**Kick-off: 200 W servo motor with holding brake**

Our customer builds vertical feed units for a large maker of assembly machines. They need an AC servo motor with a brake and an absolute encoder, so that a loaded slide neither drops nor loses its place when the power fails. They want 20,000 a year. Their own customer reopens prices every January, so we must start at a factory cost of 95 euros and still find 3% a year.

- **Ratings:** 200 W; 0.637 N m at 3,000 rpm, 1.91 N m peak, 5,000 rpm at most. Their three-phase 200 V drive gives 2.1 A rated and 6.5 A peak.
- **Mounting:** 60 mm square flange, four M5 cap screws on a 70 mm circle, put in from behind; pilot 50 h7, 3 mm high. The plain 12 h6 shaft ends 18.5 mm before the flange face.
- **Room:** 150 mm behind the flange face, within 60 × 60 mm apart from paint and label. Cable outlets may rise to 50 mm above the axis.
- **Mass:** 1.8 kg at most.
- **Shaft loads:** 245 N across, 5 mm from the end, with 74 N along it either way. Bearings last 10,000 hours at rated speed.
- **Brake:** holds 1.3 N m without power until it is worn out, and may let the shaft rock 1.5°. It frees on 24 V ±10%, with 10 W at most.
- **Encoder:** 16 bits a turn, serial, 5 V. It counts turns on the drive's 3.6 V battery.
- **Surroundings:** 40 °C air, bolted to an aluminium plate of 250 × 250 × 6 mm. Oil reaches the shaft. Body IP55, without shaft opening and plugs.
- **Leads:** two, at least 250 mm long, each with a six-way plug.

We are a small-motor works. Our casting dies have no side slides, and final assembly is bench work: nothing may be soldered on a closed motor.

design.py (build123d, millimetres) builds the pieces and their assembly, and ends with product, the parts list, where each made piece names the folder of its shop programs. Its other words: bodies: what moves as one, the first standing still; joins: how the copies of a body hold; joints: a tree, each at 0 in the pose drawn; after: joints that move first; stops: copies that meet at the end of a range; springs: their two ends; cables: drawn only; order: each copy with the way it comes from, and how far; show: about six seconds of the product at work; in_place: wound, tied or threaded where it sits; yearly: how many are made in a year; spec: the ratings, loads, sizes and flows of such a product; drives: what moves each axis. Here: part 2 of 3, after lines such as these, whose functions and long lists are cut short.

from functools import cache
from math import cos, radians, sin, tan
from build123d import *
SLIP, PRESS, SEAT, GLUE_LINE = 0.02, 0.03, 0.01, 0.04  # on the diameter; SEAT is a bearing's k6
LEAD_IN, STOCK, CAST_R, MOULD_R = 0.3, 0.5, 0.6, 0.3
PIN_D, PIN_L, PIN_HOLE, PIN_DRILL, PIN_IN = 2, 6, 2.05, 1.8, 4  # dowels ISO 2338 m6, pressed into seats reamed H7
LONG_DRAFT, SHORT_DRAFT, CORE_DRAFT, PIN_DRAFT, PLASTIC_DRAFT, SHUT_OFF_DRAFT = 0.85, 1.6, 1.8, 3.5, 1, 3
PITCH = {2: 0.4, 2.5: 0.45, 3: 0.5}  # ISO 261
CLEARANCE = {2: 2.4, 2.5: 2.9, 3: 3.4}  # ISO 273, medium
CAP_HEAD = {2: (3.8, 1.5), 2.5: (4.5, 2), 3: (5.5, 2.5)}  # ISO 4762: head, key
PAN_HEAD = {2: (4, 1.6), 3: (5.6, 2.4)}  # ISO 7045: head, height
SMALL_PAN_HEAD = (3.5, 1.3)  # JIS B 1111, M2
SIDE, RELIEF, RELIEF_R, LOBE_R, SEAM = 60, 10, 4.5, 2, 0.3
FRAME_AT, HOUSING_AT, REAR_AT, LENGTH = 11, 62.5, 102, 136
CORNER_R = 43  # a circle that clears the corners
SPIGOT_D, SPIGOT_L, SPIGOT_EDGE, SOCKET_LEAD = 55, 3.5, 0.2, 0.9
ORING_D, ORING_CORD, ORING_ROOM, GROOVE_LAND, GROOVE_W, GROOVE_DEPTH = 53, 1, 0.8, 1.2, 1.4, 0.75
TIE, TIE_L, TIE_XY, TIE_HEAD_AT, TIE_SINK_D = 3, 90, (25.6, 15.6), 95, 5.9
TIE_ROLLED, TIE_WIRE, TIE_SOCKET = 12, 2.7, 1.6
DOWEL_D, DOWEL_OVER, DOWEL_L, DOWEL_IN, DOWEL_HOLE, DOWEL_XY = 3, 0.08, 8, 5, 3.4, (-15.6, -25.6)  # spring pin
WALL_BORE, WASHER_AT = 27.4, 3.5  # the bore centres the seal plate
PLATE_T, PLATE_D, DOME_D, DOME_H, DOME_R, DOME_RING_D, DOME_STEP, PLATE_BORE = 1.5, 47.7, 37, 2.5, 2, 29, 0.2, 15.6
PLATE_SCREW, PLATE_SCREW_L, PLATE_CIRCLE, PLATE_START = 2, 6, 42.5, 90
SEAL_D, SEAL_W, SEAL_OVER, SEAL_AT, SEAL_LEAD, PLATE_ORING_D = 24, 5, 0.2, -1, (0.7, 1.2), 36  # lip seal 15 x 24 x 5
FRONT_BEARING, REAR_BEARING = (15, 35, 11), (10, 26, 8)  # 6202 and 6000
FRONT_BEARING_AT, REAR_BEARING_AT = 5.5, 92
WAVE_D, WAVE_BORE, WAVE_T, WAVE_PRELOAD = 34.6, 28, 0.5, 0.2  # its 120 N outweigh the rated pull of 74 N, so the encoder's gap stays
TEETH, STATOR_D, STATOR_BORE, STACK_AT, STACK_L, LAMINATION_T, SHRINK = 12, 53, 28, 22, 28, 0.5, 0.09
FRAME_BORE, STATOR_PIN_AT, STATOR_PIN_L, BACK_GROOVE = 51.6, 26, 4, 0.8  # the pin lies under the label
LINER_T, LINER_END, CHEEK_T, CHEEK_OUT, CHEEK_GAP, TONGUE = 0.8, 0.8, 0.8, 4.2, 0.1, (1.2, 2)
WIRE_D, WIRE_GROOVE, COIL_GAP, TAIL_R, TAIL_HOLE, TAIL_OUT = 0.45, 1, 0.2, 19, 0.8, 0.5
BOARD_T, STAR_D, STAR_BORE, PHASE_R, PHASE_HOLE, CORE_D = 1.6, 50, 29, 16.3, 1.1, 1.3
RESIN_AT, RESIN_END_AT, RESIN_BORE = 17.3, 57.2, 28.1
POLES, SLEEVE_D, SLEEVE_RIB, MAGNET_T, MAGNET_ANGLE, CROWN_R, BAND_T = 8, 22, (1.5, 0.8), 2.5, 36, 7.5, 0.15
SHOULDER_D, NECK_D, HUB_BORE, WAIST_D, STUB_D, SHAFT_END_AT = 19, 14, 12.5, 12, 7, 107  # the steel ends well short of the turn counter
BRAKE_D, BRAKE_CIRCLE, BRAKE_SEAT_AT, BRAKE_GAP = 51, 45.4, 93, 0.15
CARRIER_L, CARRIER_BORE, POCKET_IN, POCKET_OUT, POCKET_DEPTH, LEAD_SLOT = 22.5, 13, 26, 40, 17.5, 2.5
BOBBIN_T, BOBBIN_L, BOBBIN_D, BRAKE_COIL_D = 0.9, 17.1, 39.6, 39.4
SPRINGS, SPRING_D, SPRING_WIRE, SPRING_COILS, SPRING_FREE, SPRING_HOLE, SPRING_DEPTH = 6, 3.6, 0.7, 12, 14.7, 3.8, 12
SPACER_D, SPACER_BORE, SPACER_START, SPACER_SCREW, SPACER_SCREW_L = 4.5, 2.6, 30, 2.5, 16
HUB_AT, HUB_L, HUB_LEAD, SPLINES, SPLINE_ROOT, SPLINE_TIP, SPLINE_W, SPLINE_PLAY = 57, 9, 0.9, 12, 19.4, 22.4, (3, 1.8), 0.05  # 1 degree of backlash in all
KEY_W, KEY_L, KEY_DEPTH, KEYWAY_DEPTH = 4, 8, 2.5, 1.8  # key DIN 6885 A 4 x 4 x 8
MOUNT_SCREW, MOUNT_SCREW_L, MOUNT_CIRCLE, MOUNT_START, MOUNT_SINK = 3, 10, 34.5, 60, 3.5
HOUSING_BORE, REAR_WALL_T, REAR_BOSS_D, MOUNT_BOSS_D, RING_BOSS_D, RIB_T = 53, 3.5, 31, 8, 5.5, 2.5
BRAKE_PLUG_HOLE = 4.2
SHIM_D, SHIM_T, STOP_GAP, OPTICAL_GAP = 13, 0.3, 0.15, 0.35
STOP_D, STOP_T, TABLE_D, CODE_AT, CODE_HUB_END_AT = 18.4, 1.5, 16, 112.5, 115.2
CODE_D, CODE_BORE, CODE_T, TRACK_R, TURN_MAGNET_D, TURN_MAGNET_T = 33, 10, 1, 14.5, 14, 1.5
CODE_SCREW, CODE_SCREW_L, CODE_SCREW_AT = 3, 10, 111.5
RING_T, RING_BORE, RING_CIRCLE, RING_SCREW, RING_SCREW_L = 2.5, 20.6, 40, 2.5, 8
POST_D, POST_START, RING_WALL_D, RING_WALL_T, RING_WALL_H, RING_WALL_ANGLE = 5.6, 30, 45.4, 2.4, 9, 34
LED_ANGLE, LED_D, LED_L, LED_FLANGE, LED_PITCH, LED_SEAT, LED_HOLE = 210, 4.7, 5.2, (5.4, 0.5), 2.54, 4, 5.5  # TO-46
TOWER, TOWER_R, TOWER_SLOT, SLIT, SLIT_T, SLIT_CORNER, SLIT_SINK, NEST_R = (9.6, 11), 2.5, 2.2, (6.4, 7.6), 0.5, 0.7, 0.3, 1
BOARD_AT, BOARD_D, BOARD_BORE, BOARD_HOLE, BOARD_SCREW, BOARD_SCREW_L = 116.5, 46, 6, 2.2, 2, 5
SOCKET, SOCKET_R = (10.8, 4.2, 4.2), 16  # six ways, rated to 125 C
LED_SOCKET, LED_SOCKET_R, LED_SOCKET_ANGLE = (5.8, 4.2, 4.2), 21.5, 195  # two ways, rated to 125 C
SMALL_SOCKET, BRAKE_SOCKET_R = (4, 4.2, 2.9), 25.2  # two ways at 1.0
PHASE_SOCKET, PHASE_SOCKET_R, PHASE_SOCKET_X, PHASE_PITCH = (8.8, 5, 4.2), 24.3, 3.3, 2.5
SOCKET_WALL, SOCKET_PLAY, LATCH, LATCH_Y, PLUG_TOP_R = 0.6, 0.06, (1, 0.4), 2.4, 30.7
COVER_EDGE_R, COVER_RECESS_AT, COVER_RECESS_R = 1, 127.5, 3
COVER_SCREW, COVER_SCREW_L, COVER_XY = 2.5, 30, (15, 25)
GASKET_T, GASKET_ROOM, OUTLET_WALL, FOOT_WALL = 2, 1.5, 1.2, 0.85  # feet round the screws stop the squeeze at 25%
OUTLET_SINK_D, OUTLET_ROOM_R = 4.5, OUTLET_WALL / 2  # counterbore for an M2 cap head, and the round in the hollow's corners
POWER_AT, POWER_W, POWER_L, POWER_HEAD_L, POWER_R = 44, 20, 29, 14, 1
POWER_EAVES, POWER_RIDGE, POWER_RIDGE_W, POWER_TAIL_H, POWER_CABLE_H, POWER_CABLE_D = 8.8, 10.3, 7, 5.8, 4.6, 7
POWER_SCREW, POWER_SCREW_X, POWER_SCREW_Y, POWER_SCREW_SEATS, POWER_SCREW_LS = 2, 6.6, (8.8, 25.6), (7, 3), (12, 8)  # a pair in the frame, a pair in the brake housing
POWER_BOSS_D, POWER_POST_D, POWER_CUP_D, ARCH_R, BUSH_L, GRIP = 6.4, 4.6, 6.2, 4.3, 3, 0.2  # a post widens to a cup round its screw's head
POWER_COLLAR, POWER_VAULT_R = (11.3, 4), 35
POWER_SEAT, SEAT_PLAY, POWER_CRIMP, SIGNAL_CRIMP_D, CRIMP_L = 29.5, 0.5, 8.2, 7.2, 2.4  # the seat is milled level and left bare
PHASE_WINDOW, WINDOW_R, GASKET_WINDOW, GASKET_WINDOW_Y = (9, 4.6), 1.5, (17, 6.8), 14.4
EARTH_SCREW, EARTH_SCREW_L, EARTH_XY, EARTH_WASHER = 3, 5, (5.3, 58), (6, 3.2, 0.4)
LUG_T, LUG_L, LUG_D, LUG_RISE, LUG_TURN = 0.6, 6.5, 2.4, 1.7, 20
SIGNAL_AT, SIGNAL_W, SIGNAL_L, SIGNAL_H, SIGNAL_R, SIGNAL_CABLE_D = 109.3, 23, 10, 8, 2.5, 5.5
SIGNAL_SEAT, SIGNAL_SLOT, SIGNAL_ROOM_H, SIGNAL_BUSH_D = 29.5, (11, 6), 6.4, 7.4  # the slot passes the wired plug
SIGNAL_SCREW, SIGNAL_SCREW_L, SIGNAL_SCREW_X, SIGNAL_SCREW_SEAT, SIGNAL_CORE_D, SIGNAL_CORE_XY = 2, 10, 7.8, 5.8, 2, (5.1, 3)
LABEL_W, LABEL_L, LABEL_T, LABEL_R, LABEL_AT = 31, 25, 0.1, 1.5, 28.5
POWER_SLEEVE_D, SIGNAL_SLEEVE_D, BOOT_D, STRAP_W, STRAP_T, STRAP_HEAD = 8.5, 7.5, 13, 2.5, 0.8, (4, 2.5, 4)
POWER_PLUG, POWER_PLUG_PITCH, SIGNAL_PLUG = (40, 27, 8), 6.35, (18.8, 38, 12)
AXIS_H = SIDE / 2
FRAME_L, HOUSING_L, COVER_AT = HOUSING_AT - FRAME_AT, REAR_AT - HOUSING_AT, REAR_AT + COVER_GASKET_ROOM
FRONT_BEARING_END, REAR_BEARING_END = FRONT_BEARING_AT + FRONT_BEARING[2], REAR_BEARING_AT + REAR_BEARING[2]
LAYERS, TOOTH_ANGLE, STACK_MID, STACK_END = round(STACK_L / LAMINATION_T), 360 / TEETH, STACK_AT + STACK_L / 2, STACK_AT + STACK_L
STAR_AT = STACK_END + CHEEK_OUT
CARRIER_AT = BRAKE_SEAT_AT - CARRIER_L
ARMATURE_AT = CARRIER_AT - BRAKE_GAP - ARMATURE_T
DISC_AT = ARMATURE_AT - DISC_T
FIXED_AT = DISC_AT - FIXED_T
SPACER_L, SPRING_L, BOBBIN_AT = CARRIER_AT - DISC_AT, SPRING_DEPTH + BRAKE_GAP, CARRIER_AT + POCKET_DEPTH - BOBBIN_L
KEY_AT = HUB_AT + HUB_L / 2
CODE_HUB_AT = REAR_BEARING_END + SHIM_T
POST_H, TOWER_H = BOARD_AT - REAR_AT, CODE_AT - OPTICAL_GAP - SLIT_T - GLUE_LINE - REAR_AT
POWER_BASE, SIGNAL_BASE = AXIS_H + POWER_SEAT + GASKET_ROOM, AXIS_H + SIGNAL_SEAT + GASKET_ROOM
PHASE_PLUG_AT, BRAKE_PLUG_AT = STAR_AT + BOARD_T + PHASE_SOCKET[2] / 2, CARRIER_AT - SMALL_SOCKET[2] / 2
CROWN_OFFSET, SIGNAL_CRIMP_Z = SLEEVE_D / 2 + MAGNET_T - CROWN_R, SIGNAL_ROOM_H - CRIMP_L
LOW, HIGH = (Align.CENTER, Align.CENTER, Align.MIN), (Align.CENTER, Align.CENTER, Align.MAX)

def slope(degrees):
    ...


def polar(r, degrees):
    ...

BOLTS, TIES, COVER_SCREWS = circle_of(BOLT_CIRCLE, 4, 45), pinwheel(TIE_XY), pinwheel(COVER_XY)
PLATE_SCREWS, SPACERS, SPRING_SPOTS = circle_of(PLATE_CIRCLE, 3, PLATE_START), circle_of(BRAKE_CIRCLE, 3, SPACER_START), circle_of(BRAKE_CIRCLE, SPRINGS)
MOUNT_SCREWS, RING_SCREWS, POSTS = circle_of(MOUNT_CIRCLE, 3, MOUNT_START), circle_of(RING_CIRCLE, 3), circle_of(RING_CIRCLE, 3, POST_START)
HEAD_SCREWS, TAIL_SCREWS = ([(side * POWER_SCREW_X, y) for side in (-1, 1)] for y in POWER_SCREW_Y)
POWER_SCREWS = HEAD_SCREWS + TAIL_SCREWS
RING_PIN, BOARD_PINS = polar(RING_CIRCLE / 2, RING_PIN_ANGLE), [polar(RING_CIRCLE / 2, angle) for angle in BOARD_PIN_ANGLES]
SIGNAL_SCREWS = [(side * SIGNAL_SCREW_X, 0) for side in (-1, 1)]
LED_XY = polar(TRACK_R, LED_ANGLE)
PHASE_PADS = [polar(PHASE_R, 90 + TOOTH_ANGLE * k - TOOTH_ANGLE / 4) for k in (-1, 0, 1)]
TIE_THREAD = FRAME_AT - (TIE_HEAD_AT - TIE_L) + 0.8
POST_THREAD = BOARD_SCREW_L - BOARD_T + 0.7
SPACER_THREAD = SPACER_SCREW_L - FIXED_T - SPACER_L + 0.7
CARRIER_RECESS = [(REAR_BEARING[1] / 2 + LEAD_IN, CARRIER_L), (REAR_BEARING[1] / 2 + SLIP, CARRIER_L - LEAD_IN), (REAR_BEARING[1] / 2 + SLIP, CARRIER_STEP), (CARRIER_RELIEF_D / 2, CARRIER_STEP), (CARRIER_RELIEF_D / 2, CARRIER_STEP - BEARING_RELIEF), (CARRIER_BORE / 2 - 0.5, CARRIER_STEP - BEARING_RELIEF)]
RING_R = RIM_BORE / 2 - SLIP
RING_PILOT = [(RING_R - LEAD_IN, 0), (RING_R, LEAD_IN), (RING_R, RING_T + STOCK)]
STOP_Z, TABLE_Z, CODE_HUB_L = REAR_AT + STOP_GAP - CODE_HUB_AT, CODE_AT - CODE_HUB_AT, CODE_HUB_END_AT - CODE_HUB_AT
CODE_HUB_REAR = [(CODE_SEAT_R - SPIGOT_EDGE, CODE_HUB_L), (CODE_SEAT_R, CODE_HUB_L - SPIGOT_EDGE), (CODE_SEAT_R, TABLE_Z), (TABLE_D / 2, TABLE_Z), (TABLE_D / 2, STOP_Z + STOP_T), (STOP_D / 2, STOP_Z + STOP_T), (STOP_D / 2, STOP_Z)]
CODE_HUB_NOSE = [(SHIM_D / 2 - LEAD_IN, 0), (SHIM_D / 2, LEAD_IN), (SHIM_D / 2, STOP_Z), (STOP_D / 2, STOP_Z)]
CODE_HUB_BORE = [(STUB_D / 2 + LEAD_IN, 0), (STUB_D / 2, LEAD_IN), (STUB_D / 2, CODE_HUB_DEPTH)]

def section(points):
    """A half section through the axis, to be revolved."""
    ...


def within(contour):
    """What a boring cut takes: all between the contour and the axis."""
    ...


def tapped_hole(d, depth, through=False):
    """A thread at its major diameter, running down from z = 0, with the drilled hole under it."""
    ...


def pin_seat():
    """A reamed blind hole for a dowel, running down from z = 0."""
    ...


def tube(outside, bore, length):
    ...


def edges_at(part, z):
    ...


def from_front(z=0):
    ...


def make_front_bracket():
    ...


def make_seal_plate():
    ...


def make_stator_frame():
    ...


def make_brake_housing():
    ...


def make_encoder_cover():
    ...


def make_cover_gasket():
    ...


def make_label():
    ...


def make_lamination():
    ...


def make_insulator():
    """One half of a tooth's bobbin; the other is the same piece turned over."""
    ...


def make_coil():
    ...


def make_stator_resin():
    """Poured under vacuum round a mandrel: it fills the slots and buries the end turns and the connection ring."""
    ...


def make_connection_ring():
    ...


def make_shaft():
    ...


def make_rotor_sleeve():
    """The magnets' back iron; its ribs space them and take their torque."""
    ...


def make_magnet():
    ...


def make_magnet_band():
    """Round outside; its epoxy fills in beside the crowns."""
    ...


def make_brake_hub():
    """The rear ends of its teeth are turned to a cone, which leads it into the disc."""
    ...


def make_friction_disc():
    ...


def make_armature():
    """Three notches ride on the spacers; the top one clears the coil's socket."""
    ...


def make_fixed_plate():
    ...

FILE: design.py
def make_coil_carrier():
    with BuildPart() as part:
        add(tube(BRAKE_D, CARRIER_BORE, CARRIER_L))
        add(tube(POCKET_OUT, POCKET_IN, POCKET_DEPTH), mode=Mode.SUBTRACT)
        revolve(within(CARRIER_RECESS), mode=Mode.SUBTRACT)
        with Locations(*SPRING_SPOTS):
            Cylinder(SPRING_HOLE / 2, SPRING_DEPTH, align=LOW, mode=Mode.SUBTRACT)
        with Locations(*[from_front().shift_origin((*xy, 0)) for xy in SPACERS]):
            add(tapped_hole(SPACER_SCREW, SPACER_THREAD), mode=Mode.SUBTRACT)
        with Locations(*[(*xy, CARRIER_L) for xy in MOUNT_SCREWS]):
            add(tapped_hole(MOUNT_SCREW, CARRIER_L - POCKET_DEPTH, through=True), mode=Mode.SUBTRACT)
        with Locations((0, BRAKE_CIRCLE / 2, 0)):
            Box(LEAD_SLOT, BRAKE_D - BRAKE_CIRCLE + 2, LEAD_SLOT, align=LOW, mode=Mode.SUBTRACT)
    return part.part


BOBBIN_R = (POCKET_IN + 2 * GLUE_LINE) / 2
BOBBIN_LEAN = (BOBBIN_D / 2 - BOBBIN_R) * slope(PLASTIC_DRAFT)
BOBBIN_CORE = [(BOBBIN_R + BOBBIN_L * slope(PLASTIC_DRAFT / 2), 0), (BOBBIN_R, BOBBIN_L)]
WINDING_R, WINDING_Z = BOBBIN_CORE[0][0] + BOBBIN_T, BOBBIN_T + 2 * BOBBIN_LEAN


def make_brake_bobbin():
    rim = BOBBIN_D / 2
    with BuildPart() as part:
        revolve(section([*BOBBIN_CORE, (WINDING_R, BOBBIN_L), (rim, BOBBIN_L - BOBBIN_LEAN), (rim, BOBBIN_L - WINDING_Z + BOBBIN_LEAN), (WINDING_R, BOBBIN_L - WINDING_Z),
                         (WINDING_R, WINDING_Z), (rim, WINDING_Z - BOBBIN_LEAN), (rim, BOBBIN_LEAN), (WINDING_R, 0)]))
        fillet(edges_at(part, WINDING_Z) + edges_at(part, BOBBIN_L - WINDING_Z), MOULD_R)
    return part.part


def make_brake_coil():
    with BuildPart() as part:
        add(tube(BRAKE_COIL_D, 2 * WINDING_R, BOBBIN_L - 2 * WINDING_Z))
        fillet(part.edges().filter_by(GeomType.CIRCLE), MOULD_R)
    return part.part


def make_brake_spring():
    return tube(SPRING_D, SPRING_D - 2 * SPRING_WIRE, SPRING_L)


def make_spacer():
    return tube(SPACER_D, SPACER_BORE, SPACER_L)


# Encoder

def make_encoder_hub():
    """Its collar keeps grease from the optics; should the bearing fail, it lands on the housing before the disc can touch the slit plate."""
    with BuildPart() as part:
        revolve(within([*CODE_HUB_NOSE, *CODE_HUB_REAR[-2::-1]]))
        revolve(within(CODE_HUB_BORE), mode=Mode.SUBTRACT)
        with Locations((0, 0, CODE_HUB_L)):
            CounterBoreHole(CLEARANCE[CODE_SCREW] / 2, TIE_SINK_D / 2, CODE_HUB_END_AT - CODE_SCREW_AT)
    return part.part


def slit_nest(inset=0):
    """The pocket that locates the slit plate on its tower."""
    with BuildSketch() as sketch:
        with Locations(LED_XY):
            Rectangle(*(side + GLUE_LINE - 2 * inset for side in SLIT), rotation=LED_ANGLE)
        if inset < NEST_R:
            fillet(sketch.vertices(), NEST_R - inset)
    return sketch.sketch


@cache
def cast_encoder_ring():
    lean = slope(PIN_DRAFT)
    with BuildPart() as part:
        revolve(section([(RING_BORE / 2, -STOCK), (RING_R + STOCK, -STOCK), (RING_R + STOCK - (RING_T + STOCK) * lean, RING_T), (RING_BORE / 2 + (RING_T + STOCK) * lean, RING_T)]))
        # three walls round the disc, each with a post for the board; two more posts take its dowels
        for angle in range(POST_START, 360, 120):
            with BuildSketch(Plane.XY.offset(RING_T)):
                Circle(RING_WALL_D / 2)
                Circle(RING_WALL_D / 2 - RING_WALL_T, mode=Mode.SUBTRACT)
                Polygon((0, 0), polar(SIDE, angle - RING_WALL_ANGLE / 2), polar(SIDE, angle + RING_WALL_ANGLE / 2), align=None, mode=Mode.INTERSECT)
            extrude(amount=RING_WALL_H - RING_T, taper=PIN_DRAFT)
        with BuildSketch(Plane.XY.offset(RING_T)):
            with Locations(*POSTS, *BOARD_PINS):
                Circle(POST_D / 2)
        extrude(amount=POST_H + STOCK - RING_T, taper=CORE_DRAFT)
        # tower for the LED and the slit plate, slotted for the LED's leads
        top = TOWER_H + SLIT_SINK + STOCK
        for z in (-STOCK, top):
            inset = (z + STOCK) * slope(CORE_DRAFT)
            with BuildSketch(Plane.XY.offset(z)):
                with Locations(LED_XY):
                    RectangleRounded(*(side - 2 * inset for side in TOWER), TOWER_R - inset, rotation=LED_ANGLE)
        loft(ruled=True)
        with Locations((*LED_XY, top)):
            Cone((LED_HOLE - STOCK) / 2 - (top - LED_SEAT - STOCK) * lean, (LED_HOLE - STOCK) / 2, top - LED_SEAT - STOCK, align=HIGH, mode=Mode.SUBTRACT)
        with BuildSketch(Plane.XY.offset(top)):
            with Locations(polar(TRACK_R + LED_D / 2, LED_ANGLE)):
                Rectangle(TOWER[0], TOWER_SLOT + 2 * (top - RING_T) * lean, rotation=LED_ANGLE)
        extrude(amount=RING_T - top, taper=PIN_DRAFT, mode=Mode.SUBTRACT)
    return part.part


def make_encoder_ring():
    with BuildPart() as part:
        add(cast_encoder_ring())
        split(bisect_by=Plane.XY)
        split(bisect_by=Plane.XY.offset(POST_H), keep=Keep.BOTTOM)
        revolve(section([*RING_PILOT, (CORNER_R, RING_T + STOCK), (CORNER_R, 0)]), mode=Mode.SUBTRACT)
        with Locations((*LED_XY, TOWER_H + SLIT_SINK)):
            Cylinder(TOWER[1] / 2 + 1, 1, align=LOW, mode=Mode.SUBTRACT)
        with BuildSketch(Plane.XY.offset(TOWER_H)):
            add(slit_nest())
        extrude(amount=SLIT_SINK, mode=Mode.SUBTRACT)
        with Locations((*LED_XY, LED_SEAT)):
            Cylinder(LED_HOLE / 2, TOWER_H, align=LOW, mode=Mode.SUBTRACT)
        with Locations(RING_PIN):
            Cylinder(PIN_HOLE / 2, RING_T, align=LOW, mode=Mode.SUBTRACT)
        with Locations(*[(*xy, POST_H) for xy in BOARD_PINS]):
            add(pin_seat(), mode=Mode.SUBTRACT)
        with Locations(*RING_SCREWS):
            Cylinder(CLEARANCE[RING_SCREW] / 2, RING_T, align=LOW, mode=Mode.SUBTRACT)
        with Locations(*[(*xy, POST_H) for xy in POSTS]):
            add(tapped_hole(BOARD_SCREW, POST_THREAD), mode=Mode.SUBTRACT)
    return part.part


def make_encoder_board():
    with BuildPart() as part:
        add(tube(BOARD_D, BOARD_BORE, BOARD_T))
        with Locations(*POSTS):
            Hole(BOARD_HOLE / 2)
        with Locations(*BOARD_PINS):
            Hole(PIN_HOLE / 2)
    return part.part


def make_code_disc():
    return tube(CODE_D, CODE_BORE, CODE_T)


def make_turn_magnet():
    return tube(TURN_MAGNET_D, CODE_BORE, TURN_MAGNET_T)


def make_slit_plate():
    with BuildPart() as part:
        Box(*SLIT, SLIT_T, align=LOW)
        chamfer(part.edges().filter_by(Axis.Z), SLIT_CORNER)
    return part.part


def make_led():
    with BuildPart() as part:
        Cylinder(LED_D / 2, LED_L, align=LOW)
        fillet(part.edges().sort_by(Axis.Z)[-1], LED_D / 3)
        Cylinder(LED_FLANGE[0] / 2, LED_FLANGE[1], align=LOW)
        with GridLocations(LED_PITCH, 0, 2, 1):
            Cylinder(WIRE_D / 2, 1.2, align=HIGH)
    return part.part


# Inner connectors

def socket_room(size, more=0):
    """The hollow of a socket, with its polarising rib; it opens toward +y."""
    width, depth, height = size
    with BuildSketch(Plane.XZ.offset(-SOCKET_WALL)) as sketch:
        with Locations((0, height / 2)):
            Rectangle(width - 2 * SOCKET_WALL + more, height - 2 * SOCKET_WALL + more)
        with Locations((width / 6, SOCKET_WALL)):
            Rectangle(SOCKET_WALL - more, 2 * SOCKET_WALL - more, mode=Mode.SUBTRACT)
    return sketch.sketch


def socket(size):
    with BuildPart() as part:
        Box(*size, align=(Align.CENTER, Align.MIN, Align.MIN))
        extrude(socket_room(size), -size[1], mode=Mode.SUBTRACT)
        with Locations((0, LATCH_Y + LATCH[0] / 2, size[2])):
            Box(size[0] / 3 + SOCKET_PLAY, LATCH[0] + SOCKET_PLAY, SOCKET_WALL, align=HIGH, mode=Mode.SUBTRACT)
    return part.part


def plug(size, grip=2 * SOCKET_WALL):
    """It stands out of its socket by grip."""
    top = size[2] - SOCKET_WALL - SOCKET_PLAY / 2
    with BuildPart() as part:
        extrude(socket_room(size, -SOCKET_PLAY), SOCKET_WALL - size[1] - grip)
        with BuildSketch(Plane.YZ):
            Polygon((LATCH_Y, top), (LATCH_Y + LATCH[0], top), (LATCH_Y + LATCH[0], top + LATCH[1]), align=None)
        extrude(amount=size[0] / 6, both=True)
    return part.part


# Outlets

def foot_d(screw):
    return CLEARANCE[screw] + 2 * FOOT_WALL


def foot(screw):
    """A stub under an outlet that passes the gasket and stands on the metal."""
    with BuildPart() as part:
        Cone(foot_d(screw) / 2 - GASKET_ROOM * slope(PLASTIC_DRAFT), foot_d(screw) / 2, GASKET_ROOM, align=HIGH)
    return part.part


def screw_core(screw, seat):
    """An outlet's screw hole, from its foot up to the head's seat."""
    with BuildPart() as part:
        with Locations((0, 0, seat)):
            Cone(CLEARANCE[screw] / 2 + (seat + GASKET_ROOM) * slope(PLASTIC_DRAFT), CLEARANCE[screw] / 2, seat + GASKET_ROOM, align=HIGH)
    return part.part


def roof():
    """What stands above the power outlet's crowned roof."""
    run = (POWER_W - POWER_RIDGE_W) / 2
    fall = (POWER_RIDGE - POWER_EAVES) * (run + 1) / run
    with BuildSketch(Plane.XZ.offset(1)) as sketch:
        ridge, edge = POWER_RIDGE, POWER_W / 2 + 1
        Polygon((-edge, ridge - fall), (-POWER_RIDGE_W / 2, ridge), (POWER_RIDGE_W / 2, ridge), (edge, ridge - fall), (edge, POWER_W), (-edge, POWER_W), align=None)
    return sketch.sketch


def power_shell():
    with BuildPart() as part:
        for length, height in ((POWER_HEAD_L, POWER_RIDGE), (POWER_L, POWER_TAIL_H)):
            with BuildSketch():
                with Locations((0, length / 2)):
                    RectangleRounded(POWER_W, length, POWER_R)
            extrude(amount=height, taper=PLASTIC_DRAFT)
        extrude(roof(), -POWER_L, mode=Mode.SUBTRACT)
    return part.part


def arch(more=0):
    """The opening for the power cable's bush. Its sides lean, as the mould's halves shut on each other there."""
    r = ARCH_R + more
    x, rise = polar(r, SHUT_OFF_DRAFT)
    z = POWER_CABLE_H + rise
    base = x + z * slope(SHUT_OFF_DRAFT)
    with BuildSketch(Plane.XZ) as sketch:
        with BuildLine():
            Polyline((-x, z), (-base, 0), (base, 0), (x, z))
            ThreePointArc((x, z), (0, POWER_CABLE_H + r), (-x, z))
        make_face()
    return sketch.sketch


def power_tier(length, height, head_d, head_run):
    """One tier of the power outlet's hollow, rounded in all its corners. The front posts are head_d wide in it, and run on to the rear by head_run."""
    width, depth = POWER_W - 2 * OUTLET_WALL, length - 2 * OUTLET_WALL
    with BuildPart() as part:
        with BuildSketch() as sketch:
            with Locations((0, length / 2)):
                Rectangle(width, depth)
            for screws, d, run in ((HEAD_SCREWS, head_d, head_run), (TAIL_SCREWS, POWER_CUP_D, POWER_CUP_D)):
                with Locations(*[(x + x / abs(x) * POWER_CUP_D / 2, y + run / 2) for x, y in screws]):
                    RectangleRounded(d + POWER_CUP_D, d + run, d / 2 - MOULD_R, mode=Mode.SUBTRACT)
            RectangleRounded(POWER_COLLAR[0], 2 * POWER_COLLAR[1], POWER_R, mode=Mode.SUBTRACT)
            fillet([v for v in sketch.vertices() if abs(v.X) > width / 2 - 0.01 or abs(v.Y - length / 2) > depth / 2 - 0.01], POWER_R)
        extrude(amount=height)
        draft(part.faces().filter_by(Plane.XY, reverse=True), Plane.XY, PLASTIC_DRAFT)
        # the vault under the crowned roof
        with BuildSketch(Plane.XZ):
            with Locations((0, POWER_RIDGE - OUTLET_WALL - POWER_VAULT_R)):
                Circle(POWER_VAULT_R)
        extrude(amount=-length, mode=Mode.INTERSECT)
        fillet(part.faces().sort_by(Axis.Z)[-1].edges(), OUTLET_ROOM_R)
    return part.part


def power_room():
    """The power outlet's hollow, less its four screw posts and the collar that squeezes the cable's bush. The collar's back is a rib that holds the crimp ring."""
    with BuildPart() as part:
        add(power_tier(POWER_L, POWER_TAIL_H - OUTLET_WALL, POWER_POST_D, 0))
        add(power_tier(POWER_HEAD_L, POWER_SCREW_SEATS[0] - OUTLET_WALL, POWER_POST_D, POWER_CUP_D))
        add(power_tier(POWER_HEAD_L, POWER_RIDGE, POWER_CUP_D, POWER_CUP_D))
        extrude(arch(), -BUSH_L)
        extrude(arch(POWER_CABLE_D / 2 - ARCH_R), -BUSH_L - 2 * OUTLET_WALL)
        for screws, seat in zip((HEAD_SCREWS, TAIL_SCREWS), POWER_SCREW_SEATS):
            with Locations(*screws):
                add(screw_core(POWER_SCREW, seat))
    return part.part


def make_power_outlet():
    with BuildPart() as part:
        add(power_shell())
        with Locations(*[(*xy, POWER_RIDGE) for xy in HEAD_SCREWS]):
            sink = POWER_RIDGE - POWER_SCREW_SEATS[0]
            Cone(POWER_BOSS_D / 2, POWER_BOSS_D / 2 - sink * slope(PLASTIC_DRAFT), sink, align=HIGH)
        with Locations(*POWER_SCREWS):
            add(foot(POWER_SCREW))
        add(power_room(), mode=Mode.SUBTRACT)
        for screws, seat in zip((HEAD_SCREWS, TAIL_SCREWS), POWER_SCREW_SEATS):
            with Locations(*[(*xy, seat) for xy in screws]):
                Cone(OUTLET_SINK_D / 2, OUTLET_SINK_D / 2 + (POWER_RIDGE - seat) * slope(PLASTIC_DRAFT), POWER_RIDGE - seat, align=LOW, mode=Mode.SUBTRACT)
    return part.part


def make_power_gasket():
    """A gasket with the cable's bush on it; it lies unbroken across the seam. Its z = 0 is the outlet's underside."""
    with BuildPart() as part:
        with BuildSketch(Plane.XY.offset(-GASKET_ROOM)):
            with Locations((0, POWER_L / 2)):
                RectangleRounded(POWER_W, POWER_L, POWER_R)
            # one window for the phase plug and the earth lug, one for the brake plug
            with Locations((0, GASKET_WINDOW_Y)):
                RectangleRounded(*GASKET_WINDOW, 2 * WINDOW_R, mode=Mode.SUBTRACT)
            with Locations((0, BRAKE_PLUG_AT - POWER_AT)):
                Circle(BRAKE_PLUG_HOLE / 2, mode=Mode.SUBTRACT)
            with Locations(*POWER_SCREWS):
                Circle((foot_d(POWER_SCREW) - GRIP) / 2, mode=Mode.SUBTRACT)
        extrude(amount=GASKET_T)
        extrude(arch(GRIP / 2), -BUSH_L)
        with BuildSketch(Plane.XZ):
            with Locations((0, POWER_CABLE_H)):
                Circle((POWER_CABLE_D - GRIP) / 2)
        extrude(amount=-BUSH_L, mode=Mode.SUBTRACT)
    return part.part


def make_power_crimp_ring():
    """Crimped to a hexagon on the jacket: the outlet's rib takes the cable's pull, its posts a push and its roof a twist."""
    with BuildPart() as part:
        with BuildSketch(Plane.XZ):
            RegularPolygon(POWER_CRIMP / 2, 6, major_radius=False)
            Circle((POWER_CABLE_D - GRIP) / 2, mode=Mode.SUBTRACT)
        extrude(amount=-CRIMP_L)
    return part.part


def make_encoder_crimp_ring():
    """Crimped on the jacket, between the bush and the outlet's roof."""
    with BuildPart() as part:
        add(tube(SIGNAL_CRIMP_D, SIGNAL_CABLE_D - GRIP, CRIMP_L))
        chamfer(part.edges().filter_by(GeomType.CIRCLE).group_by(SortBy.RADIUS)[-1], SPIGOT_EDGE)
    return part.part


def signal_room():
    """The socket that holds the crimp ring and squeezes the bush onto the encoder cable, the screw holes, and four cores that thin the block."""
    with BuildPart() as part:
        Cone(SIGNAL_BUSH_D / 2 + SIGNAL_ROOM_H * slope(PLASTIC_DRAFT), SIGNAL_BUSH_D / 2, SIGNAL_ROOM_H, align=LOW)
        fillet(edges_at(part, SIGNAL_ROOM_H), MOULD_R)
        with Locations(*SIGNAL_SCREWS):
            add(screw_core(SIGNAL_SCREW, SIGNAL_SCREW_SEAT))
        with GridLocations(2 * SIGNAL_CORE_XY[0], 2 * SIGNAL_CORE_XY[1], 2, 2):
            Cone(SIGNAL_CORE_D / 2, SIGNAL_CORE_D / 2 - SIGNAL_ROOM_H * slope(PLASTIC_DRAFT), SIGNAL_ROOM_H, align=LOW)
    return part.part


def make_encoder_outlet():
    sink = SIGNAL_H - SIGNAL_SCREW_SEAT
    with BuildPart() as part:
        with BuildSketch():
            RectangleRounded(SIGNAL_W, SIGNAL_L, SIGNAL_R)
        extrude(amount=SIGNAL_H, taper=PLASTIC_DRAFT)
        fillet(part.edges().group_by(Axis.Z)[-1], POWER_R / 2)
        with Locations(*SIGNAL_SCREWS):
            add(foot(SIGNAL_SCREW))
        add(signal_room(), mode=Mode.SUBTRACT)
        Cone((SIGNAL_CABLE_D + GRIP) / 2, (SIGNAL_CABLE_D + GRIP) / 2 + SIGNAL_H * slope(PLASTIC_DRAFT), SIGNAL_H, align=LOW, mode=Mode.SUBTRACT)
        with Locations(*[(*xy, SIGNAL_SCREW_SEAT) for xy in SIGNAL_SCREWS]):
            Cone(OUTLET_SINK_D / 2, OUTLET_SINK_D / 2 + sink * slope(PLASTIC_DRAFT), sink, align=LOW, mode=Mode.SUBTRACT)
    return part.part


def make_encoder_gasket():
    """As the power gasket, with an upright bush."""
    with BuildPart() as part:
        with BuildSketch(Plane.XY.offset(-GASKET_ROOM)):
            RectangleRounded(SIGNAL_W, SIGNAL_L, SIGNAL_R)
        extrude(amount=GASKET_T)
        Cone((SIGNAL_BUSH_D + GRIP) / 2 + SIGNAL_ROOM_H * slope(PLASTIC_DRAFT), (SIGNAL_BUSH_D + GRIP) / 2 + CRIMP_L * slope(PLASTIC_DRAFT), SIGNAL_CRIMP_Z, align=LOW)
        Hole((SIGNAL_CABLE_D - GRIP) / 2)
        with Locations(*SIGNAL_SCREWS):
            Hole((foot_d(SIGNAL_SCREW) - GRIP) / 2)
    return part.part


def make_tie_screw():
    """A through bolt with an ISO 4762 head; its shank keeps the size of the wire that the thread is rolled from."""
    head, key = CAP_HEAD[TIE]
    with BuildPart() as part:
        Cylinder(head / 2, TIE, align=LOW)
        Cylinder(TIE_WIRE / 2, TIE_L, align=HIGH)
        with Locations((0, 0, -TIE_L)):
            Cylinder(TIE / 2, TIE_ROLLED, align=LOW)
        chamfer([part.edges().sort_by(Axis.Z)[k] for k in (0, -1)], LEAD_IN)
        with BuildSketch(Plane.XY.offset(TIE)):
            RegularPolygon(key / 2, 6, major_radius=False)
        extrude(amount=-TIE_SOCKET, mode=Mode.SUBTRACT)
    return part.part


# Standard parts

def cap_screw(d, length):
    head, key = CAP_HEAD[d]
    with BuildPart() as part:
        Cylinder(head / 2, d, align=LOW)
        Cylinder(d / 2, length, align=HIGH)
        chamfer([part.edges().sort_by(Axis.Z)[k] for k in (0, -1)], d / 10)
        with BuildSketch(Plane.XY.offset(d)):
            RegularPolygon(key / 2, 6, major_radius=False)
        extrude(amount=-0.55 * d, mode=Mode.SUBTRACT)
    return part.part


def pan_screw(d, length, head_size=None):
    head, height = head_size or PAN_HEAD[d]
    with BuildPart() as part:
        Cylinder(head / 2, height, align=LOW)
        fillet(part.edges().sort_by(Axis.Z)[-1], 0.55 * height)
        Cylinder(d / 2, length, align=HIGH)
        with Locations((0, 0, height)):
            Box(0.55 * head, d / 4, 0.6 * height, align=HIGH, mode=Mode.SUBTRACT)
            Box(d / 4, 0.55 * head, 0.6 * height, align=HIGH, mode=Mode.SUBTRACT)
    return part.part


def bearing_ring(size, inner):
    bore, outside, width = size
    parting = bore + 0.32 * (outside - bore)
    with BuildPart() as part:
        add(tube(parting, bore, width) if inner else tube(outside, parting + 0.5, width))
        with Locations((0, 0, width / 2)):
            Torus((bore + outside) / 4, (outside - bore) / 8 + (SLIP if inner else 0), mode=Mode.SUBTRACT if inner else Mode.ADD)
        chamfer([e for e in part.edges().filter_by(GeomType.CIRCLE) if abs(2 * e.radius - (bore if inner else outside)) < 0.01], LEAD_IN)
    return part.part


def make_oil_seal():
    """Its back lies at z = 0; the open side and the lip face the oil outside the motor."""
    shaft = FRONT_BEARING[0] / 2
    with BuildPart() as part:
        revolve(section([(shaft + 0.6, 0), ((SEAL_D + SEAL_OVER) / 2, 0), ((SEAL_D + SEAL_OVER) / 2, SEAL_W), (SEAL_D / 2 - 1, SEAL_W), (SEAL_D / 2 - 1, 1), (shaft + 1.5, 1),
                         (shaft + 1.3, SEAL_W - 0.5), (shaft + 0.5, SEAL_W - 0.5), (shaft - 0.1, SEAL_W - 1.2), (shaft + 0.6, 1.2)]))
    return part.part


def make_wave_washer():
    """Three waves."""
    rise, radius = FRONT_BEARING_AT - WASHER_AT + WAVE_PRELOAD - WAVE_T, (WAVE_D + WAVE_BORE) / 4
    with BuildPart() as part:
        for start in range(0, 360, 60):
            for angle in range(start, start + 61, 15):
                z = WAVE_T / 2 + rise * (1 - cos(radians(3 * angle))) / 2
                with BuildSketch(Plane((*polar(radius, angle), z), x_dir=(*polar(1, angle), 0), z_dir=(*polar(1, angle + 90), 0))):
                    Rectangle((WAVE_D - WAVE_BORE) / 2, WAVE_T)
            loft()
    return part.part

def make_o_ring(d=ORING_D):
    with BuildPart() as part:
        Torus((d + ORING_CORD) / 2, ORING_CORD / 2)
    return part.part


def make_dowel():
    with BuildPart() as part:
        Cylinder((DOWEL_D + DOWEL_OVER) / 2, DOWEL_L, align=LOW)
        chamfer(part.edges().filter_by(GeomType.CIRCLE), LEAD_IN)
        Hole(0.3 * DOWEL_D)
        Box(DOWEL_D, LEAD_IN, DOWEL_L, align=(Align.MIN, Align.CENTER, Align.MIN), mode=Mode.SUBTRACT)
    return part.part


def pin(length):
    with BuildPart() as part:
        Cylinder((PIN_D + SEAT) / 2, length, align=LOW)
        chamfer(part.edges().filter_by(GeomType.CIRCLE), PIN_D / 10)
    return part.part


def make_key():
    with BuildPart() as part:
        with BuildSketch():
            SlotOverall(KEY_L, KEY_W, rotation=90)
        extrude(amount=KEY_W)
    return part.part


def make_earth_lug():
    """Its neck is cranked, so that the barrel lies above the gasket."""
    head = PAN_HEAD[EARTH_SCREW][0]
    neck = head / 2 + CHEEK_GAP
    with BuildPart() as part:
        with BuildSketch():
            Circle(head / 2)
            Rectangle(LUG_D, neck, align=(Align.CENTER, Align.MIN))
            Circle(EARTH_SCREW / 2 + 0.1, mode=Mode.SUBTRACT)
        extrude(amount=LUG_T)
        with Locations((0, neck, 0)):
            Box(LUG_D, LUG_T, LUG_RISE + LUG_D / 2, align=(Align.CENTER, Align.MIN, Align.MIN))
        with BuildSketch(Plane.XZ.offset(-neck - LUG_T)):
            with Locations((0, LUG_RISE + LUG_D / 2)):
                Circle(LUG_D / 2 - CHEEK_GAP)
        extrude(amount=neck + LUG_T - LUG_L)
    return part.part


def cable_tie(d):
    with BuildPart() as part:
        with Locations((0, 0, -STRAP_W / 2)):
            add(tube(d + 2 * STRAP_T, d, STRAP_W))
        with Locations((0, -(d + STRAP_HEAD[1]) / 2 - STRAP_T / 2)):
            Box(*STRAP_HEAD)
        fillet(part.edges().filter_by(Axis.Z).group_by(Axis.Y)[0], STRAP_T / 2)
    return part.part


def make_power_plug():
    """Six ways in line, with a latch at each side and two keyed towers; the cable enters at y = 0."""
    width, length, height = POWER_PLUG
    with BuildPart() as part:
        Box(width, length / 2, height, align=(Align.CENTER, Align.MIN, Align.MIN))
        with BuildSketch(Plane.XZ.offset(-length / 2)):
            with Locations((0, height / 2)):
                with GridLocations(POWER_PLUG_PITCH, 0, 6, 1):
                    Circle(POWER_PLUG_PITCH / 2 - 0.5)
                with Locations(*[(k * POWER_PLUG_PITCH, 0) for k in (-2.5, -1.5)]):
                    Rectangle(POWER_PLUG_PITCH - 1, POWER_PLUG_PITCH / 2 - 0.5, align=(Align.CENTER, Align.MIN))
                with GridLocations(POWER_PLUG_PITCH, 0, 6, 1):
                    Circle(POWER_PLUG_PITCH / 4, mode=Mode.SUBTRACT)
        extrude(amount=-length / 2)
        with Locations(*[(side * width / 2, 0.6 * length, height / 2) for side in (-1, 1)]):
            Box(1.5, length / 2, height / 2)
    return part.part


def make_encoder_plug():
    width, length, height = SIGNAL_PLUG
    with BuildPart() as part:
        Box(width, length, height, align=(Align.CENTER, Align.MIN, Align.MIN))
        chamfer(part.edges().filter_by(Axis.Z).group_by(Axis.Y)[0], width / 4)
        with BuildSketch(Plane.XZ.offset(-length)):
            with Locations((0, height / 2)):
                Trapezoid(0.6 * width, height / 2, 75)
        extrude(amount=-height / 2, mode=Mode.ADD)
    return part.part


# Places

MOTOR = Location(Plane((0, 0, AXIS_H), x_dir=(-1, 0, 0), z_dir=(0, 1, 0)))


def at(z, xy=(0, 0), turn=0, facing_front=False):
    return MOTOR * Location((*xy, z), (0, 0, turn)) * Rotation(0, 180 * facing_front, 0)


def spot(z, xy=(0, 0)):
    return [-xy[0], z, AXIS_H + xy[1]]


POWER_CRIMP_AT, EARTH_Z = POWER_AT + BUSH_L + OUTLET_WALL, AXIS_H + POWER_SEAT
PHASE_PLACE = at(STAR_AT + BOARD_T, (PHASE_SOCKET_X, PHASE_SOCKET_R - PHASE_SOCKET[1]))
BRAKE_PLACE = at(CARRIER_AT, (0, BRAKE_SOCKET_R - SMALL_SOCKET[1]), facing_front=True)
BOARD_PLACE = at(BOARD_AT + BOARD_T, (0, SOCKET_R - SOCKET[1]))
LED_PLACE = at(BOARD_AT + BOARD_T, polar(LED_SOCKET_R - LED_SOCKET[1], LED_SOCKET_ANGLE), LED_SOCKET_ANGLE - 90)

# The two cables loop forward and to the left, and drop behind the body to their plugs
POWER_PLUG_XY, SIGNAL_PLUG_XY = (-42, 185), (-82, 250)
POWER_WAY = [(0, POWER_CRIMP_AT + CRIMP_L + 1, POWER_BASE + POWER_CABLE_H), (0, POWER_AT - 1, POWER_BASE + POWER_CABLE_H), (0, 35, 68.5), (-1, 25, 73.5), (-3, 16.5, 76.7), (-10, 9.5, 80.7), (-20, 10, 82), (-29.5, 16, 78.7), (-37, 27, 74.3),
             (-41, 47, 75), (-41, 75, 81), (-41, 103, 83.5), (-41, 124, 73), (-41, 137, 52), (-42, 146, 24), (-42, 166, 6), (*POWER_PLUG_XY, POWER_PLUG[2] / 2)]
SIGNAL_WAY = [(0, SIGNAL_AT, SIGNAL_BASE - GASKET_ROOM - 1), (0, SIGNAL_AT, SIGNAL_BASE + SIGNAL_H - 1), (0, 106, 73.5), (-1, 101, 77), (-4, 89.5, 82), (-10, 76, 88.5), (-18, 65, 94.5), (-27, 63, 97), (-35, 71, 95.5), (-42, 86, 91.5),
              (-49, 106, 86), (-52, 120, 77.5), (-54, 139, 65), (-64, 158, 40), (-76, 175, 13), (-82, 200, 6), (*SIGNAL_PLUG_XY, SIGNAL_PLUG[2] / 2)]
POWER_STRAPS, SIGNAL_STRAPS = {4: -10, 10: 75}, {4: -90, 9: -60}  # point of the way: turn of the tie's head


def heading(way, k):
    before, here, after = (Vector(way[min(max(i, 0), len(way) - 1)]) for i in (k - 1, k, k + 1))
    return sum((v.normalized() for v in (here - before, after - here) if v.length), Vector()).normalized()


def strap(way, k, turn):
    along = heading(way, k)
    return Location(Plane(way[k], x_dir=Vector(0, 0, 1).cross(along), z_dir=along)) * Rotation(0, 0, turn)


def cable(d, finish, way, first=0, last=None):
    return {"d": d, "finish": finish, "through": [["frame", list(way[k]), [round(v, 3) for v in heading(way, k)]] for k in range(len(way))][first:last]}


if __name__ == "__main__":
    lamination, insulator, coil, magnet = make_lamination(), make_insulator(), make_coil(), make_magnet()
    spring, spacer, o_ring, dowel = make_brake_spring(), make_spacer(), make_o_ring(), make_dowel()
    tie_screw, plate_screw, cover_screw = make_tie_screw(), pan_screw(PLATE_SCREW, PLATE_SCREW_L, SMALL_PAN_HEAD), cap_screw(COVER_SCREW, COVER_SCREW_L)
    spacer_screw, mount_screw = cap_screw(SPACER_SCREW, SPACER_SCREW_L), cap_screw(MOUNT_SCREW, MOUNT_SCREW_L)
    ring_screw, board_screw = cap_screw(RING_SCREW, RING_SCREW_L), pan_screw(BOARD_SCREW, BOARD_SCREW_L)
    head_screw, tail_screw = (cap_screw(POWER_SCREW, length) for length in POWER_SCREW_LS)
    signal_screw, encoder_pin = cap_screw(SIGNAL_SCREW, SIGNAL_SCREW_L), pin(PIN_L)
    power_strap, signal_strap = cable_tie(POWER_SLEEVE_D), cable_tie(SIGNAL_SLEEVE_D)
    assembly = Compound(children=[
        at(0) * make_front_bracket(),  # Front bracket-1
        at(0) * make_seal_plate(),  # Seal plate-1
        at(SEAL_AT + SEAL_W, facing_front=True) * make_oil_seal(),  # Oil seal-1
        at(PLATE_T + ORING_ROOM / 2) * make_o_ring(PLATE_ORING_D),  # Seal plate O-ring-1
        *[at(0, xy, facing_front=True) * plate_screw for xy in PLATE_SCREWS],  # Seal plate screw
        at(WASHER_AT - WAVE_PRELOAD / 2) * make_wave_washer(),  # Wave washer-1
        at(FRONT_BEARING_AT) * bearing_ring(FRONT_BEARING, inner=False),  # Front bearing outer ring-1
        at(FRONT_BEARING_AT) * bearing_ring(FRONT_BEARING, inner=True),  # Front bearing inner ring-1
        at(FRAME_AT) * make_stator_frame(),  # Stator frame-1
        *[at(z + GROOVE_LAND + GROOVE_W / 2) * o_ring for z in (FRAME_AT, HOUSING_AT)],  # O-ring
        *[at(z, DOWEL_XY) * dowel for z in (FRAME_AT - DOWEL_IN, HOUSING_AT + DOWEL_IN - DOWEL_L)],  # Dowel
        *[at(STACK_AT + layer * LAMINATION_T, turn=TOOTH_ANGLE * k) * lamination for k in range(TEETH) for layer in range(LAYERS)],  # Lamination
        *[at(STACK_MID, turn=TOOTH_ANGLE * k, facing_front=over) * insulator for k in range(TEETH) for over in (False, True)],  # Insulator
        *[at(STACK_MID, turn=TOOTH_ANGLE * k) * coil for k in range(TEETH)],  # Coil
        at(STAR_AT) * make_connection_ring(),  # Connection ring-1
        at(0) * make_stator_resin(),  # Stator resin-1
        Location(spot(STATOR_PIN_AT, (0, STATOR_D / 2 - BACK_GROOVE + CHEEK_GAP))) * pin(STATOR_PIN_L),  # Stator pin-1
        PHASE_PLACE * socket(PHASE_SOCKET),  # Phase socket-1
        PHASE_PLACE * plug(PHASE_SOCKET, PLUG_TOP_R - PHASE_SOCKET_R),  # Phase plug-1
        at(0) * make_shaft(),  # Shaft-1
        at(STACK_AT) * make_rotor_sleeve(),  # Rotor sleeve-1
        *[at(STACK_AT, turn=360 / POLES * k) * magnet for k in range(POLES)],  # Magnet
        at(STACK_AT) * make_magnet_band(),  # Magnet band-1
        Location(spot(KEY_AT, (0, HUB_BORE / 2 - KEY_DEPTH))) * make_key(),  # Key-1
        at(HUB_AT) * make_brake_hub(),  # Brake hub-1
        at(HOUSING_AT) * make_brake_housing(),  # Brake housing-1
        *[at(TIE_HEAD_AT, xy) * tie_screw for xy in TIES],  # Tie screw
        at(FIXED_AT) * make_fixed_plate(),  # Fixed plate-1
        at(DISC_AT) * make_friction_disc(),  # Friction disc-1
        at(ARMATURE_AT) * make_armature(),  # Armature-1
        at(CARRIER_AT) * make_coil_carrier(),  # Coil carrier-1
        at(BOBBIN_AT) * make_brake_bobbin(),  # Brake bobbin-1
        at(BOBBIN_AT + WINDING_Z) * make_brake_coil(),  # Brake coil-1
        BRAKE_PLACE * socket(SMALL_SOCKET),  # Brake socket-1
        BRAKE_PLACE * plug(SMALL_SOCKET, PLUG_TOP_R - BRAKE_SOCKET_R),  # Brake plug-1
        *[at(CARRIER_AT - BRAKE_GAP, xy) * spring for xy in SPRING_SPOTS],  # Brake spring
        *[at(DISC_AT, xy) * spacer for xy in SPACERS],  # Spacer
        *[at(FIXED_AT, xy, facing_front=True) * spacer_screw for xy in SPACERS],  # Spacer screw
        *[at(REAR_AT - MOUNT_SINK, xy) * mount_screw for xy in MOUNT_SCREWS],  # Brake screw
        at(REAR_BEARING_AT) * bearing_ring(REAR_BEARING, inner=False),  # Rear bearing outer ring-1
        at(REAR_BEARING_AT) * bearing_ring(REAR_BEARING, inner=True),  # Rear bearing inner ring-1
        at(REAR_BEARING_END) * tube(SHIM_D, STUB_D, SHIM_T),  # Shim-1
        at(CODE_HUB_AT) * make_encoder_hub(),  # Encoder hub-1
        at(CODE_AT) * make_code_disc(),  # Code disc-1
        at(CODE_AT + CODE_T) * make_turn_magnet(),  # Turn magnet-1
        at(CODE_SCREW_AT) * cap_screw(CODE_SCREW, CODE_SCREW_L),  # Hub screw-1
        at(REAR_AT) * make_encoder_ring(),  # Encoder ring-1
        *[at(REAR_AT + RING_T, xy) * ring_screw for xy in RING_SCREWS],  # Ring screw
        at(REAR_AT + LED_SEAT, LED_XY, LED_ANGLE) * make_led(),  # LED-1
        at(REAR_AT + TOWER_H + GLUE_LINE, LED_XY, LED_ANGLE) * make_slit_plate(),  # Slit plate-1
        at(REAR_AT - REAR_WALL_T, RING_PIN) * encoder_pin,  # Encoder pin-1
        *[at(BOARD_AT - PIN_IN, xy) * encoder_pin for xy in BOARD_PINS],  # Encoder pin
        at(BOARD_AT) * make_encoder_board(),  # Encoder board-1
        *[at(BOARD_AT + BOARD_T, xy) * board_screw for xy in POSTS],  # Board screw
        BOARD_PLACE * socket(SOCKET),  # Board socket-1
        BOARD_PLACE * plug(SOCKET),  # Board plug-1
        LED_PLACE * socket(LED_SOCKET),  # LED socket-1
        LED_PLACE * plug(LED_SOCKET),  # LED plug-1
        at(REAR_AT) * make_cover_gasket(),  # Cover gasket-1
        at(COVER_AT) * make_encoder_cover(),  # Encoder cover-1
        *[at(COVER_RECESS_AT, xy) * cover_screw for xy in COVER_SCREWS],  # Cover screw
        Location((*EARTH_XY, EARTH_Z)) * tube(*EARTH_WASHER),  # Earth washer-1
        Location((*EARTH_XY, EARTH_Z + EARTH_WASHER[2]), (0, 0, LUG_TURN)) * make_earth_lug(),  # Earth lug-1
        Location((*EARTH_XY, EARTH_Z + EARTH_WASHER[2] + LUG_T)) * pan_screw(EARTH_SCREW, EARTH_SCREW_L),  # Earth screw-1
        Location((0, POWER_AT, POWER_BASE)) * make_power_gasket(),  # Power gasket-1
        Location((0, POWER_AT, POWER_BASE)) * make_power_outlet(),  # Power outlet-1
        *[Location((x, POWER_AT + y, POWER_BASE + POWER_SCREW_SEATS[0])) * head_screw for x, y in HEAD_SCREWS],  # Power outlet screw
        *[Location((x, POWER_AT + y, POWER_BASE + POWER_SCREW_SEATS[1])) * tail_screw for x, y in TAIL_SCREWS],  # Power outlet rear screw
        Location((0, POWER_CRIMP_AT, POWER_BASE + POWER_CABLE_H)) * make_power_crimp_ring(),  # Power crimp ring-1
        Location((0, SIGNAL_AT, SIGNAL_BASE + SIGNAL_CRIMP_Z)) * make_encoder_crimp_ring(),  # Encoder crimp ring-1
        Location((0, SIGNAL_AT, SIGNAL_BASE)) * make_encoder_gasket(),  # Encoder gasket-1
        Location((0, SIGNAL_AT, SIGNAL_BASE)) * make_encoder_outlet(),  # Encoder outlet-1
        *[Location((x, SIGNAL_AT, SIGNAL_BASE + SIGNAL_SCREW_SEAT)) * signal_screw for x, y in SIGNAL_SCREWS],  # Encoder outlet screw
        Location((0, LABEL_AT, SIDE)) * make_label(),  # Label-1
        *[strap(POWER_WAY, k, turn) * power_strap for k, turn in POWER_STRAPS.items()],  # Power cable tie
        *[strap(SIGNAL_WAY, k, turn) * signal_strap for k, turn in SIGNAL_STRAPS.items()],  # Encoder cable tie
        Location((*POWER_PLUG_XY, 0)) * make_power_plug(),  # Power plug-1
        Location((*SIGNAL_PLUG_XY, 0)) * make_encoder_plug(),  # Encoder plug-1
    ])


def names(piece, count, first=1):
    return [f"{piece}-{k}" for k in range(first, first + count)]


def put(copies, way, travel):
    return {"put": [copies] if isinstance(copies, str) else copies, "from": way, "travel": travel}


def wound(copy):
    return {"put": [copy], "in_place": "wound"}


def made(folder, material, finish, **more):
    return {"folder": folder, "material": material, "finish": finish, **more}


def bought(name, material, finish, grams, **more):
    return {"bought": name, "material": material, "finish": finish, "grams": grams, **more}


def thread(d, start, end, xy=(0, 0), male=True):
    return {"male": male, "d": d, "pitch": PITCH[d], "from": [*xy, start], "to": [*xy, end]}


def screw(standard, d, length, finish="blackened steel", **more):
    return {"bought": f"{standard} M{d}x{length}", "finish": finish, **more}


FRONT, REAR, UP, BLACK = [0, -1, 0], [0, 1, 0], [0, 0, 1], "#1c1c1c paint"
STACKS = [names("Lamination", LAYERS, 1 + k * LAYERS) for k in range(TEETH)]

# Short screws get thread lock; under the outlets it also seals their through holes
LOCKED = [("Hub screw", 1, "Shaft-1"), ("Spacer screw", 3, "Coil carrier-1"), ("Brake screw", 3, "Coil carrier-1"), ("Ring screw", 3, "Brake housing-1"), ("Board screw", 3, "Encoder ring-1"),
          ("Seal plate screw", 3, "Front bracket-1"), ("Power outlet screw", 2, "Stator frame-1"), ("Power outlet rear screw", 2, "Brake housing-1"), ("Encoder outlet screw", 2, "Encoder cover-1"),
          ("Earth screw", 1, "Stator frame-1")]


def outward(degrees):
    x, y = polar(1, degrees)
    return [round(-x, 4), 0, round(y, 4)]


def tooth_steps(k):
    return [*(put(layer, REAR, 2) for layer in STACKS[k]), put(f"Insulator-{2 * k + 1}", outward(TOOTH_ANGLE * k), 10), put(f"Insulator-{2 * k + 2}", outward(TOOTH_ANGLE * k + 180), 10), wound(f"Coil-{k + 1}")]


# The cores of the two cables, from the outlets to their plugs, and the leads from each socket to its winding
_, JACKET_AT, JACKET_Z = POWER_WAY[0]
PLUG_TOP = AXIS_H + PLUG_TOP_R
PHASE_XS = [PHASE_SOCKET_X + k * PHASE_PITCH for k in (1, 0, -1)]
PHASE_WAYS = [[(start, JACKET_AT, JACKET_Z - 1), (start - 0.2, PHASE_PLUG_AT - 3.8, JACKET_Z - 1.1), ((start - 3 * x) / 4, PHASE_PLUG_AT - 1, PLUG_TOP + 2.8), (-x, PHASE_PLUG_AT, PLUG_TOP + 0.5), (-x, PHASE_PLUG_AT, PLUG_TOP)]
              for start, x in zip((-2.2, -0.8, 0.6), PHASE_XS)]
PHASE_LEADS = [[spot(PHASE_PLUG_AT + 1, (x, PHASE_SOCKET_R - PHASE_SOCKET[1])), spot(PHASE_PLUG_AT + 1.2, ((x + pad[0]) / 2, (PHASE_SOCKET_R - PHASE_SOCKET[1] + pad[1]) / 2)), spot(RESIN_END_AT + 0.5, pad), spot(STAR_AT + BOARD_T, pad)]
               for x, pad in zip(PHASE_XS, PHASE_PADS)]


def on_lug(distance):
    x, y = polar(distance, 90 + LUG_TURN)
    return EARTH_XY[0] + x, EARTH_XY[1] + y, EARTH_Z + EARTH_WASHER[2] + LUG_RISE + LUG_D / 2


EARTH_WAY = [(2, JACKET_AT, JACKET_Z - 1), (1.4, PHASE_PLUG_AT - 1, JACKET_Z - 1.6), (-2.5, HOUSING_AT - 1, JACKET_Z - 2.3), (-3, HOUSING_AT + 2.5, JACKET_Z - 2.8), (0, HOUSING_AT + 4.3, JACKET_Z - 2.8), on_lug(LUG_L + 1.2), on_lug(LUG_L)]
BRAKE_WAYS = [[(x, JACKET_AT, JACKET_Z + 1), (x, POWER_AT + POWER_HEAD_L - 1.5, JACKET_Z - 0.6), (x, BRAKE_PLUG_AT - 3.5, JACKET_Z - 0.7), (x, BRAKE_PLUG_AT - 0.8, PLUG_TOP + 3), (x, BRAKE_PLUG_AT, PLUG_TOP + 0.5), (x, BRAKE_PLUG_AT, PLUG_TOP)] for x in (-0.5, 0.5)]
BRAKE_LEADS = [[spot(BRAKE_PLUG_AT, (x, BRAKE_SOCKET_R - SMALL_SOCKET[1])), spot(CARRIER_AT - 0.5, (x, POCKET_OUT / 2 + 0.5)), spot(CARRIER_AT + 1.2, (x, POCKET_OUT / 2 + 0.4)), spot(BOBBIN_AT + WINDING_Z + 0.6, (x, BRAKE_COIL_D / 2))] for x in (-0.5, 0.5)]
PLUG_Z = BOARD_AT + BOARD_T + SOCKET[2] / 2
# (station, radius) of a loop under the cover, long enough to lift the cover off and reach the plug; the board screens it from all that turns
SLACK = [(BOARD_AT + 1, 24.8), (125, 24.3), (130.5, 19), (130.5, 10), (127.5, 7), (124.6, 10), (124.6, 19.5), (122.4, 21.8), (PLUG_Z, 19.5), (PLUG_Z, SOCKET_R + 2 * SOCKET_WALL)]
SIGNAL_WAYS = [[(0.6 * k, SIGNAL_AT, SIGNAL_WAY[0][2]), (0.9 * k, SIGNAL_AT + 3, AXIS_H + BOARD_D / 2 + 2.2), *((1.25 * k, y, AXIS_H + r) for y, r in SLACK)] for k in (-2.5, -1.5, -0.5, 0.5, 1.5, 2.5)]
LED_PLUG_Z = BOARD_AT + BOARD_T + LED_SOCKET[2] / 2
# (station, radius, angle) from the LED's pins through the tower's slot and round the board's edge
LED_ANODE, LED_CATHODE = ((REAR_AT + LED_SEAT - 0.8, TRACK_R + side * LED_PITCH / 2, LED_ANGLE) for side in (-1, 1))
LED_BYPASS = (*LED_CATHODE[:2], LED_ANGLE - 1.2)  # the anode's lead passes beside the outer pin
LED_WAY = [(REAR_AT + LED_SEAT - 0.6, TRACK_R + TOWER[0] / 2 + 1, LED_ANGLE), (REAR_AT + RING_WALL_H - 2, 23, LED_SOCKET_ANGLE + 5), (BOARD_AT - 2, 24.6, LED_SOCKET_ANGLE),
           (BOARD_AT + BOARD_T, 25.2, LED_SOCKET_ANGLE), (LED_PLUG_Z, 23.8, LED_SOCKET_ANGLE), (LED_PLUG_Z, LED_SOCKET_R + 2 * SOCKET_WALL, LED_SOCKET_ANGLE)]
LED_WAYS = [[spot(z, polar(r, angle + side)) for z, r, angle in start + LED_WAY] for side, start in ((-1.4, [LED_ANODE, LED_BYPASS]), (1.4, [LED_CATHODE]))]

product = {
    "name": "AC servo motor with brake, 200 W, 60 mm flange",
    "yearly": 20000,
    "pieces": {
        "Front bracket": made("front_bracket", "aluminium A380", "aluminium", threads=[thread(TIE, FRAME_AT, FRAME_AT - TIE_THREAD, xy, male=False) for xy in TIES]),
        "Seal plate": made("seal_plate", "aluminium A380", BLACK),
        "Stator frame": made("stator_frame", "aluminium 6063-T6", BLACK),
        "Brake housing": made("brake_housing", "aluminium A380", BLACK),
        "Encoder cover": made("encoder_cover", "aluminium A380", BLACK),
        "Cover gasket": made("cover_gasket", "rubber NBR", "black rubber"),
        "Label": made("label", "PET", "#48484a plastic"),
        "Lamination": made("lamination", "electrical steel M400-50A", "steel"),
        "Insulator": made("insulator", "PA6-GF30 V0", "#e8e4d4 plastic"),
        "Connection ring": made("connection_ring", "FR4", "green"),
        "Shaft": made("shaft", "steel C45", "steel"),
